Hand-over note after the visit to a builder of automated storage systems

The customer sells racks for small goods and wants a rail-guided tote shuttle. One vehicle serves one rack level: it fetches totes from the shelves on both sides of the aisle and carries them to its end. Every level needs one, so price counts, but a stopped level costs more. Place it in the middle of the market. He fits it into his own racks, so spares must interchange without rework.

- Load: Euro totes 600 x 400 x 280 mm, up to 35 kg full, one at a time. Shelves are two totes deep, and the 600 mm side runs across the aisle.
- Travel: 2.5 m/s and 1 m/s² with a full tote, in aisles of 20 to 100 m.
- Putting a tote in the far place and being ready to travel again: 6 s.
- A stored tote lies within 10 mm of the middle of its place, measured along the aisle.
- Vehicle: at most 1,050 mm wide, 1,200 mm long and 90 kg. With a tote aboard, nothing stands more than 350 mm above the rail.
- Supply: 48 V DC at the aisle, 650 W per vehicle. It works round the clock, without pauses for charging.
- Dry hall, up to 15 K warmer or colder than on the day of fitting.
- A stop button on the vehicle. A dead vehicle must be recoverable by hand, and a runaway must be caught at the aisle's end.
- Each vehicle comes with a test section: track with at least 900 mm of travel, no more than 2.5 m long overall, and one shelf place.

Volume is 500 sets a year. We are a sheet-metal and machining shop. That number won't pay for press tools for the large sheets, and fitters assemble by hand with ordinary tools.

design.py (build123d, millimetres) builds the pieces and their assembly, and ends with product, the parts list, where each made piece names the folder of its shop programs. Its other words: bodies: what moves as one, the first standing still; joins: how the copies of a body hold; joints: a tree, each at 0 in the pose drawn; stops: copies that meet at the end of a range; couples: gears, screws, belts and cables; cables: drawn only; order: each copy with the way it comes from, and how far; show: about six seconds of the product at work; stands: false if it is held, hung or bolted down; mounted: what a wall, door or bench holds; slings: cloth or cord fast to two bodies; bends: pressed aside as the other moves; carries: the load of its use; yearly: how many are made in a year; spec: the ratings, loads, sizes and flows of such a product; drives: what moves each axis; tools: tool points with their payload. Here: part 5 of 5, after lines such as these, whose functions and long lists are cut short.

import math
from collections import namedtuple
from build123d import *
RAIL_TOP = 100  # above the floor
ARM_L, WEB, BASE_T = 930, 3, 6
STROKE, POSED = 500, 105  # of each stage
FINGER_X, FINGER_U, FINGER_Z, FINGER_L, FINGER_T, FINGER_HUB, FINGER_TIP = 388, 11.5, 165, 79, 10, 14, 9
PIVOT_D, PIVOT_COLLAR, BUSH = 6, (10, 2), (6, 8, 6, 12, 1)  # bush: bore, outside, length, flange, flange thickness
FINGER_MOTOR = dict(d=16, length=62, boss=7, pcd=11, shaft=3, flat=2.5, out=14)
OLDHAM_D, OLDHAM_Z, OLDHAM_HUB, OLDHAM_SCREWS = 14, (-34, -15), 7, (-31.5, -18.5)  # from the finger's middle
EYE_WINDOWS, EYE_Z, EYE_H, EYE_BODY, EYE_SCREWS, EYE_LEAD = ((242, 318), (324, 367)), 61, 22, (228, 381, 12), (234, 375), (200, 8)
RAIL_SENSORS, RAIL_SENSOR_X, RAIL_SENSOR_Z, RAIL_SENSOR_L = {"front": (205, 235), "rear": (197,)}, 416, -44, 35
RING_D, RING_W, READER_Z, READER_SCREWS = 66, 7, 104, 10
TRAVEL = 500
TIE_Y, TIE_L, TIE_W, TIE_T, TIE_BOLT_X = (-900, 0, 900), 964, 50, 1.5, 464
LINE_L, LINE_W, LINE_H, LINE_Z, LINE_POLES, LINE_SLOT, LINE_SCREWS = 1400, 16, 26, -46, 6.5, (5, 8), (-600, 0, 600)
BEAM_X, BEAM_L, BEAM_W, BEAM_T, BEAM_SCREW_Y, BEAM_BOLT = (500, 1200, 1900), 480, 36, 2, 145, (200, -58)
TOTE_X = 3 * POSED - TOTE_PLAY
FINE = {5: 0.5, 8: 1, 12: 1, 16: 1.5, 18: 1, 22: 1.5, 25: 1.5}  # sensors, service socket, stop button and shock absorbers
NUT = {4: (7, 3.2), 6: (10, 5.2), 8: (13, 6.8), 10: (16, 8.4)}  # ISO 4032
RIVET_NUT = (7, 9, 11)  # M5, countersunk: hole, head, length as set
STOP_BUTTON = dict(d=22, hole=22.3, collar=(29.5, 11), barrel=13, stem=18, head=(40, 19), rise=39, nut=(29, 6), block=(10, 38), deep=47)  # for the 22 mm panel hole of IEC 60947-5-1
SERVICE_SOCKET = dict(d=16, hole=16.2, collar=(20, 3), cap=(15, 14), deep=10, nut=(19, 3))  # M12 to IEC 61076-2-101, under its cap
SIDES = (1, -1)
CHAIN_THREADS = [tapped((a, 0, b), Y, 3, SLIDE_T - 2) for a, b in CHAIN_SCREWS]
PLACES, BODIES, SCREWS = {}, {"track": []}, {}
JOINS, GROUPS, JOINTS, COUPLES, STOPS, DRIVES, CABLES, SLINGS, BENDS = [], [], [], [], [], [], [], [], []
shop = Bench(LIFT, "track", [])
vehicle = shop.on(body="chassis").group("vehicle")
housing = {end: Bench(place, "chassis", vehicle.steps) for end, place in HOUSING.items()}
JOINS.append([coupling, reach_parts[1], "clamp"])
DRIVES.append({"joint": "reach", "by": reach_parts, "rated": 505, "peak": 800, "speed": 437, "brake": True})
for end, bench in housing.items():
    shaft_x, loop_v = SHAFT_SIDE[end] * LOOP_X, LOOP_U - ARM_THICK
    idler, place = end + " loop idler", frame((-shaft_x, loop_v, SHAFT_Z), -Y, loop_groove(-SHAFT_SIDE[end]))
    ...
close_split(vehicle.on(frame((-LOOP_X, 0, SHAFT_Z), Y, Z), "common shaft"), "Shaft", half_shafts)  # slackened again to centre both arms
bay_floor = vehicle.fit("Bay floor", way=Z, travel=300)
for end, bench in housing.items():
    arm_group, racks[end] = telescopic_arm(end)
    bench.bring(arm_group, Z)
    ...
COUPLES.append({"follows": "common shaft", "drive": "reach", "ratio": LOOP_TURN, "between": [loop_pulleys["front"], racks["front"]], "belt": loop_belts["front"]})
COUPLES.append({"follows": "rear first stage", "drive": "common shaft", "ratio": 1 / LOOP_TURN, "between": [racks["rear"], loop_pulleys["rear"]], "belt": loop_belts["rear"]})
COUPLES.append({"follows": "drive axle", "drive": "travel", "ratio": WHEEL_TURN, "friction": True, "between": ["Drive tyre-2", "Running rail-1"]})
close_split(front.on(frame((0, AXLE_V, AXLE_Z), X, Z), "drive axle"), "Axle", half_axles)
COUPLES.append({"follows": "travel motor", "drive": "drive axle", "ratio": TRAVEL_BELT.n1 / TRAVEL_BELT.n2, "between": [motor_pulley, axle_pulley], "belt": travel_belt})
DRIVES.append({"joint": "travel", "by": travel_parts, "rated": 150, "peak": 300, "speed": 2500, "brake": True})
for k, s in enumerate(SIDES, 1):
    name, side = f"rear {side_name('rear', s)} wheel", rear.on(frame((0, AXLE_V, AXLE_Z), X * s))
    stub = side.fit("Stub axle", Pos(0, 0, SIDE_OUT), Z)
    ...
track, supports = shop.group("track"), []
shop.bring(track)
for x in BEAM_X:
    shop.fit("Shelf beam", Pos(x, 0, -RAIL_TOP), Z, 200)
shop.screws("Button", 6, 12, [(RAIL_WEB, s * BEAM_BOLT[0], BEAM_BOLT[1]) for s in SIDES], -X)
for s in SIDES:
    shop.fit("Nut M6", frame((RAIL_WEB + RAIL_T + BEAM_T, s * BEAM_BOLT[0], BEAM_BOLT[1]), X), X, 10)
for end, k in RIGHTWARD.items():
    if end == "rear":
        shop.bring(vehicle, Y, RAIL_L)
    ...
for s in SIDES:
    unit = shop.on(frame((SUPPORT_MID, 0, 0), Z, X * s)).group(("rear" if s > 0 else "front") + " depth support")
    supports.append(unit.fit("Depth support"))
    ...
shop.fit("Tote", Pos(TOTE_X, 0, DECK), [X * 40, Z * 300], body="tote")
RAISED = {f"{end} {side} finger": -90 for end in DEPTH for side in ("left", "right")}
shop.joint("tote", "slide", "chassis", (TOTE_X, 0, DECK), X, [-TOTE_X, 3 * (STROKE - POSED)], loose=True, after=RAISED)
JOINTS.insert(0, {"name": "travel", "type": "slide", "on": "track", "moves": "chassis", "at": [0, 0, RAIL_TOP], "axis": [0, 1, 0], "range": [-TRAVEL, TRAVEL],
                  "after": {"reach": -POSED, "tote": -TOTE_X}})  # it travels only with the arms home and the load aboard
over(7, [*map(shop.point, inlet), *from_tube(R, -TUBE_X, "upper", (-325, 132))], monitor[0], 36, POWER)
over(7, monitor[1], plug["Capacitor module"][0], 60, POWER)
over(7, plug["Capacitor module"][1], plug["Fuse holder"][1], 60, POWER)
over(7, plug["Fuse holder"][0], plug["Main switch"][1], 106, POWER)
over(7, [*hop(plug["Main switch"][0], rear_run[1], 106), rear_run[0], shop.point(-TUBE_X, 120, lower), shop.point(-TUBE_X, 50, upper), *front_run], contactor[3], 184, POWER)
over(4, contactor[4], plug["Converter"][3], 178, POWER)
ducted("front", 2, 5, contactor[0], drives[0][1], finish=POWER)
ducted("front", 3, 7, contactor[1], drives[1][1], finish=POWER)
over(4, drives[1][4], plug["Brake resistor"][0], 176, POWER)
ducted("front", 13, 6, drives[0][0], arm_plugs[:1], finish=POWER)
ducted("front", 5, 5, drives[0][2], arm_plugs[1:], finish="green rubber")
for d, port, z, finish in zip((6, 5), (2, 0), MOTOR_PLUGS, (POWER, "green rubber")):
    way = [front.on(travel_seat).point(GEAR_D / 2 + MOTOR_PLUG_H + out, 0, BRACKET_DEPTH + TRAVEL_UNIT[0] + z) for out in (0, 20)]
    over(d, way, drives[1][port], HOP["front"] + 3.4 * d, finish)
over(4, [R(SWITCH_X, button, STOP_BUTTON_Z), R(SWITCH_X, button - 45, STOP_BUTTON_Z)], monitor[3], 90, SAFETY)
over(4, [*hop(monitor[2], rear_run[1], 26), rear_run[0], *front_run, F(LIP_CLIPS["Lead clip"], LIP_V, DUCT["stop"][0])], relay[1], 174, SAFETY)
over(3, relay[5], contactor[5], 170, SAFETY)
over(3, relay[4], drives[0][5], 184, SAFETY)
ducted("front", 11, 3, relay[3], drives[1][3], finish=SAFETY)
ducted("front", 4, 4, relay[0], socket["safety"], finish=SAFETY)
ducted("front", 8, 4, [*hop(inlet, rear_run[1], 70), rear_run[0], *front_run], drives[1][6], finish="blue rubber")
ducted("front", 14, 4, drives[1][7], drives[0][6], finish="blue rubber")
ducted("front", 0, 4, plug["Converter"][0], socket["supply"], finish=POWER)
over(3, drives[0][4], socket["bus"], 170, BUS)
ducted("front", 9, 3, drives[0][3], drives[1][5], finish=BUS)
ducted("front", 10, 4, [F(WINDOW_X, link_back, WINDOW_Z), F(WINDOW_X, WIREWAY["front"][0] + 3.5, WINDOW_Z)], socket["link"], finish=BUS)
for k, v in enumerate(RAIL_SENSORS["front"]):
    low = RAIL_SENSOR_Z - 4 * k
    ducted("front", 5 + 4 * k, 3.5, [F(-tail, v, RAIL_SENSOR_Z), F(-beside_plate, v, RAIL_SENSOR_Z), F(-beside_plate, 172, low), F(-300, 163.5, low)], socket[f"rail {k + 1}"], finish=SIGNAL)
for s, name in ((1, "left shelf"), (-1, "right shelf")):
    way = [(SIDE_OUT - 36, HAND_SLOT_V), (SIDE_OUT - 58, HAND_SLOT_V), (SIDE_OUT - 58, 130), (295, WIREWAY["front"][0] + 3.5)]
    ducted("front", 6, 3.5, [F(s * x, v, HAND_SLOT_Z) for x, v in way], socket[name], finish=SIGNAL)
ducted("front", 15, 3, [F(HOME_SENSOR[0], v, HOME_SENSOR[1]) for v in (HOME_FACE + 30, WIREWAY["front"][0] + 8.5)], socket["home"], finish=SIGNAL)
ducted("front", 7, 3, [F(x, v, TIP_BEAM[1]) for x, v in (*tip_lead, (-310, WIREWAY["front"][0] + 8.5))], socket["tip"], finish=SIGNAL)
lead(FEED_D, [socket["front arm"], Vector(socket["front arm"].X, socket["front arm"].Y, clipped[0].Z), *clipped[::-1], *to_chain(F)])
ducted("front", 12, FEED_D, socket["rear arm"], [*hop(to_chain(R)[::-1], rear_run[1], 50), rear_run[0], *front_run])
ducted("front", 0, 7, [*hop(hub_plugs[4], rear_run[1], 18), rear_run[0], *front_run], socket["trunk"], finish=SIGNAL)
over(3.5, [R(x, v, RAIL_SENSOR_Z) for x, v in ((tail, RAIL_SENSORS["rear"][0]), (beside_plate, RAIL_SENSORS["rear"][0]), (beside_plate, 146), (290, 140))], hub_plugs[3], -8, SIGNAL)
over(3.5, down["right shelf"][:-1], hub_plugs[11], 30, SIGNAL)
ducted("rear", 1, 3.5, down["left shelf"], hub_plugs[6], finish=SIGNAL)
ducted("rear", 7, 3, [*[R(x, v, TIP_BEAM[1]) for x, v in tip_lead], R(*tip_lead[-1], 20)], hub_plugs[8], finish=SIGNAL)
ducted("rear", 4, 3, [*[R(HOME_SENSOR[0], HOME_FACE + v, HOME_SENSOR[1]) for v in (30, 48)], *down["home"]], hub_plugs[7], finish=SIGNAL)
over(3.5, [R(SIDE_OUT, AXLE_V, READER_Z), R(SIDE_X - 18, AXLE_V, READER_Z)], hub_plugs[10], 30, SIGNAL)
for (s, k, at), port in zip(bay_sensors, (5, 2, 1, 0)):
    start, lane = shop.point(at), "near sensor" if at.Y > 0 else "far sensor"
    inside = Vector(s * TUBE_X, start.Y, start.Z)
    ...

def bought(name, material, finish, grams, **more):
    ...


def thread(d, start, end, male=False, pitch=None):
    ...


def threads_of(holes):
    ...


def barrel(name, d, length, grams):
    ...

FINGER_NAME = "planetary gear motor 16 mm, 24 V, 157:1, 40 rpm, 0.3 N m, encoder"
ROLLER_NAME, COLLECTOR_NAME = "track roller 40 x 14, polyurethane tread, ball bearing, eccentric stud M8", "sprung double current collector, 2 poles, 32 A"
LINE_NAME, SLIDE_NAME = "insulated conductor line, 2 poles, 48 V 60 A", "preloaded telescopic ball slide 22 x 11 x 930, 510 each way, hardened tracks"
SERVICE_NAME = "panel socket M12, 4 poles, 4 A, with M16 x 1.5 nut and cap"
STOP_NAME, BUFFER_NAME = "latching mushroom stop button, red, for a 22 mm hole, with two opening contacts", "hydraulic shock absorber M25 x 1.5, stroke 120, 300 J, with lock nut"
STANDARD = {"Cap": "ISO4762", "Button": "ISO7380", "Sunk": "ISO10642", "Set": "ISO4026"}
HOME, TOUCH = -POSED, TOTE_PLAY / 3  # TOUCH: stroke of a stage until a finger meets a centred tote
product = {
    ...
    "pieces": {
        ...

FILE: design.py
        "Rack pin": bought("slotted spring pin ISO 8752 4 x 12, heavy duty", "spring steel", "oiled spring steel", 0.7, flexible=True),
        "Base dowel": {"bought": "ISO2338 5x8"},
        "Finger pin": bought("slotted spring pin ISO 8752 2 x 12, heavy duty", "spring steel", "oiled spring steel", 0.2, flexible=True),
        "Finger bush": bought("flanged plain bush 6 x 8 x 6, flange 12, plastic", "filled pa6 with solid lubricant", "dark grey plastic", 0.28),
        "Finger gearmotor": bought(FINGER_NAME, "steel", "steel", 52, threads=[thread(2, (0, s * FINGER_MOTOR["pcd"] / 2, 0), (0, s * FINGER_MOTOR["pcd"] / 2, -5)) for s in SIDES]),
        "Finger gearmotor shaft": bought(FINGER_NAME, "steel C45", "steel", 1),
        "Finger coupling": bought("Oldham coupling 14 x 19, 0.7 N m, bores 3 and 6", "aluminium 6061", "black anodised aluminium", 6,
                                  threads=[thread(3, (d / 2, 0, z), (OLDHAM_D / 2, 0, z)) for d, z in zip((FINGER_MOTOR["shaft"], PIVOT_D), OLDHAM_SCREWS)]),
        **{f"{end} cable chain": bought("cable chain, inside 5 x 5, radius 18, 60 links", "PA6", "black plastic", 30, flexible=True) for end in ("Front", "Rear")},
        "Chain bracket": bought("end bracket for a cable chain, inside 5 x 5, with strain relief, plug and brass inserts", "PA6-GF30", "black plastic", 4, threads=threads_of(CHAIN_THREADS)),
        "Finger switch": barrel("inductive switch M5 x 0.5, 25 long, 24 V, range 1.5 mm", 5, 25, 4),
        "Home switch": barrel("inductive switch M8 x 1, 30 long, 24 V, range 2 mm", 8, 30, 12),
        "Tip sensor": barrel("polarised coaxial retro-reflective sensor M12 x 1, 35 long, 24 V", 12, RAIL_SENSOR_L, 18),
        "Reflector": bought("self-adhesive reflective foil 12 x 12", "acrylic", "white plastic", 0.1),
        "Rail sensor": barrel("photoelectric sensor M12 x 1, 35 long, 24 V", 12, RAIL_SENSOR_L, 18),
        "Shelf sensor": barrel("photoelectric sensor M18 x 1, 60 long, 24 V, range 2 m", 18, 60, 55),
        **{f"Sensor nut M{d}": bought(f"panel nut M{d} x 1", "brass", "nickel", grams, threads=[thread(d, (0, 0, 0), (0, 0, 4), pitch=FINE[d])]) for d, grams in ((12, 4), (18, 8))},
        **{f"Sensor nut M{d}": {"bought": f"ISO4035 M{d}x{FINE[d]}"} for d in (5, 8)},
        "Load edge sensor": bought("flat photoelectric line sensor 24 V", "ABS", "#8c8c8c plastic", 45, threads=[thread(3, (x, WEB, 0), (x, WEB + 8, 0)) for x in EYE_SCREWS]),
        "Bay sensor": bought("photoelectric sensor 11 x 20 x 32, 24 V", "ABS", "red plastic", 12),
        "Encoder ring": bought("magnetic encoder ring 66, for bonding on 54", "steel", "black rubber", 45),
        "Encoder reader": bought("magnetic encoder reader 24 V", "PA6-GF30", "black plastic", 30, threads=[thread(4, (0, s * READER_SCREWS, 0), (10, s * READER_SCREWS, 0)) for s in SIDES]),
        "Contactor": bought("safety contactor 48 V DC 32 A, coil 24 V, mirror contact, with fused distribution terminals", "PA6 V0", "grey plastic", 260),
        "Safety relay": bought("safety relay 24 V, two channels, pulse-monitored permit input, contact feedback, 3 direct and 3 delayed outputs", "PA6 V0", "yellow plastic", 220),
        "Converter": bought("DC converter 48 to 24 V, 100 W", "aluminium 6063", "aluminium", 260),
        "Arm servo drive": bought("servo drive 48 V, 8 A, 20 A peak, CAN, safe torque off, brake output with 24 V release input", "aluminium 6063", "black anodised aluminium", 330),
        "Travel servo drive": bought("servo drive 48 V, 12 A, 32 A peak, CAN, safe torque off, brake output with 24 V release input, and chopper", "aluminium 6063", "black anodised aluminium", 380),
        "Brake resistor": bought("brake resistor 6.8 ohm, 60 W", "aluminium 6063", "aluminium", 160),
        "Line monitor": bought("undervoltage relay 48 V DC, 2 force-guided contacts, with feed-through terminals and fuse 25 A", "PA6 V0", "grey plastic", 150),
        "Main switch": bought("enclosed main switch 48 V DC 32 A, 2 poles, lockable", "PA6 V0", "red plastic", 450),
        "Stop button body": bought(STOP_NAME, "PA6", "black plastic", 14, threads=[thread(STOP_BUTTON["d"], (0, 0, -STOP_BUTTON["barrel"]), (0, 0, -0.5), True, FINE[STOP_BUTTON["d"]])]),
        "Stop button head": bought(STOP_NAME, "PA6", "red plastic", 14),
        "Stop button nut": bought(STOP_NAME, "PA6", "grey plastic", 4, threads=[thread(STOP_BUTTON["d"], (0, 0, 0), (0, 0, STOP_BUTTON["nut"][1]), pitch=FINE[STOP_BUTTON["d"]])]),
        "Stop button contacts": bought(STOP_NAME, "PA6", "grey plastic", 28),
        "Service socket": bought(SERVICE_NAME, "brass", "nickel", 22, threads=[thread(SERVICE_SOCKET["d"], (0, 0, -SERVICE_SOCKET["deep"]), (0, 0, -0.5), True, FINE[SERVICE_SOCKET["d"]])]),
        "Service socket nut": bought(SERVICE_NAME, "brass", "nickel", 3, threads=[thread(SERVICE_SOCKET["d"], (0, 0, 0), (0, 0, SERVICE_SOCKET["nut"][1]), pitch=FINE[SERVICE_SOCKET["d"]])]),
        "Fuse holder": bought("fuse holder with slow fuse 20 A, 58 V", "PA6 V0", "black plastic", 70),
        "Capacitor module": bought("supercapacitor module 54 V 8 F, with balancing, charge limiter and a diode-guarded inlet", "ABS V0", "blue plastic", 2200),
        "Sensor hub": bought("sensor hub 24 V, 12 ports, CAN", "PA6-GF30", "black plastic", 260),
        "Current collector": bought(COLLECTOR_NAME, "PA6-GF30", "black plastic", 130),
        "Collector shoe": bought(COLLECTOR_NAME, "copper graphite", "copper", 18),
        "Conductor line": bought(LINE_NAME, "PVC", "yellow plastic", 720, threads=[thread(4, (0, y, 0), (10, y, 0)) for y in LINE_SCREWS]),
        "Conductor bar": bought(LINE_NAME, "copper", "copper", 150),
        "Tote": bought("Euro container 600 x 400 x 280 with dividers", "PP", "#6e6e64 plastic", 2700, prop=True),
        "Rivet nut": bought("blind rivet nut M5, steel, countersunk, grip to 3.5", "steel", "zinc steel", 1.8, set=True, threads=[thread(5, (0, 0, 0), (0, 0, -RIVET_NUT[2]))]),
        "Cable bush": bought("push-in cable bush, hole 12, bore 10", "PA6", "black plastic", 0.3),
        "Tube grommet": bought("slit cable entry for tube 60 x 30 x 3", "rubber EPDM", "black rubber", 11),
        "Lead clip": bought("self-adhesive wire saddle, lead to 4", "PA6", "white plastic", 0.6),
        "Cable clip": bought("self-adhesive wire saddle, cable to 7", "PA6", "white plastic", 0.8),
        "Cable duct": bought("slotted wiring duct 30 x 25, 570 long", "PVC", "grey plastic", 85),
        "Short cable duct": bought("slotted wiring duct 30 x 25, 400 long", "PVC", "grey plastic", 60),
        "Clinch nut M4": {"bought": "CLINCH M4"},
        "Board standoff": {"bought": "STANDOFF M3x8"},
        "Washer M4": {"bought": "ISO7089 M4"},
        "Washer M10": bought("extra large washer ISO 7094 M10, 11 x 34 x 3", "steel", "zinc steel", 19),
        **{f"Nut M{d}": {"bought": f"ISO4032 M{d}"} for d in NUT},
        **{name: {"bought": f"{STANDARD[kind]} M{d}x{length}"} for name, (kind, d, length) in SCREWS.items()},
    },
    "bodies": BODIES,
    "joins": JOINS,
    "joints": JOINTS,
    "stops": STOPS,
    "couples": COUPLES,
    "slings": SLINGS,  # the open belts and the cable chains, which are fast to two stages
    "bends": BENDS,  # each stage pulley bends its belt as it rolls along it
    "drives": DRIVES,
    "tools": [{"on": "Finger stage-1", "at": [3 * POSED, 0, RAIL_TOP + FINGER_Z], "payload_kg": 35}],  # between the fingers; the load slides on floor and shelf
    "carries": [{"on": [bay_floor], "newtons": 345}, {"on": supports, "newtons": 690}],  # one tote aboard, two in the shelf
    # 48 V, 13 A (21 A peak), 2 x 2.5 mm2: conductor line, collector, line monitor with its fuse, capacitor module, fuse 20 A, main switch,
    #   left bay tube, contactor. Fuse and main switch lie behind the capacitors, so that they cut off both sources.
    #   Behind the contactor: the travel drive (motor with brake, encoder, brake resistor) and the arm drive (motor with brake, absolute encoder).
    # Stop loop, 24 V, two channels: safety relay, left bay tube, the line monitor's contacts, stop button, and back. It opens when the button is
    #   pressed or the aisle is switched off, whatever the capacitors hold; the controller's permit, which lapses unless it is pulsed, is a third input.
    #   The relay then cuts both arms' feeds, and with them all four fingers, and makes both drives brake at once; after 3 s it takes away their
    #   torque (STO), lets both brakes close and drops the contactor, whose mirror contact it checks before each start. The controller only reads its state.
    # Brake release, 24 V, 0.7 A, from a hand-held service battery with a hold-to-run button for each brake: socket on the rear hood, right bay tube,
    #   both drives' release inputs. It needs no power aboard and gives no torque: the arms are pushed home, and the vehicle is pulled by its hand notches.
    # 24 V, 4 A: the converter, fed ahead of the contacts, supplies the controller board through a fuse of 3 A. From its plugs: safety relay (with
    #   contactor coil and brakes), data link, CAN to both drives, two rail sensors, two shelf sensors, the front arm's home switch, tip sensor and feed,
    #   and through the right bay tube the rear arm's feed and a trunk to the sensor hub.
    # Sensor hub: reference sensor, two shelf sensors, four bay sensors, wheel encoder, the rear arm's home switch and tip sensor.
    #   Travel is released only while both home switches and both tip sensors see their arms in.
    # 24 V, 0.5 A and RS-485 to each arm, four cores behind a direct contact of the safety relay and a fuse of 1 A: bush in the base, flat cable in
    #   the chain, terminal on the first stage, the steel cords of the second stage's lower belt (three to a line, 1 ohm; no copper bends round a pulley),
    #   terminal on the finger stage, finger board. From there: two finger motors with encoders, two finger switches, two load edge sensors.
    "cables": CABLES,
    "order": GROUPS + shop.steps,
    "show": [
        {"move": {"reach": -2 * TOUCH}, "seconds": 0.3},
        {"move": {"reach": HOME - TOUCH, "tote": -TOTE_X}, "seconds": 0.6},
        {"move": {"reach": HOME}, "seconds": 0.3},
        {"move": {"travel": TRAVEL - 20}, "seconds": 1.2},
        {"move": {"travel": 0}, "seconds": 1.2},
        {"move": {"reach": HOME + TOUCH}, "seconds": 0.3},
        {"move": {"reach": STROKE - POSED - 1, "tote": 3 * (STROKE - POSED - 1)}, "seconds": 1.8},
        {"move": RAISED, "seconds": 0.5},
        {"move": {"reach": HOME}, "seconds": 1.6},
    ],
    "stands": False,
    # here ties and beams are anchored to the floor
    "mounted": [f"Cross tie-{k + 1}" for k in range(len(TIE_Y))] + [f"Shelf beam-{k + 1}" for k in range(len(BEAM_X))],
    "spec": {
        "grams": 98000,
        "loads": [{"on": f"Finger-{k}", "newtons": 70, "way": [-1, 0, 0]} for k in (1, 4)],  # 35 kg pushed at 1 m/s2 with a friction of 0.3
        "volts": 48,
        "watts": 650,
    },
}
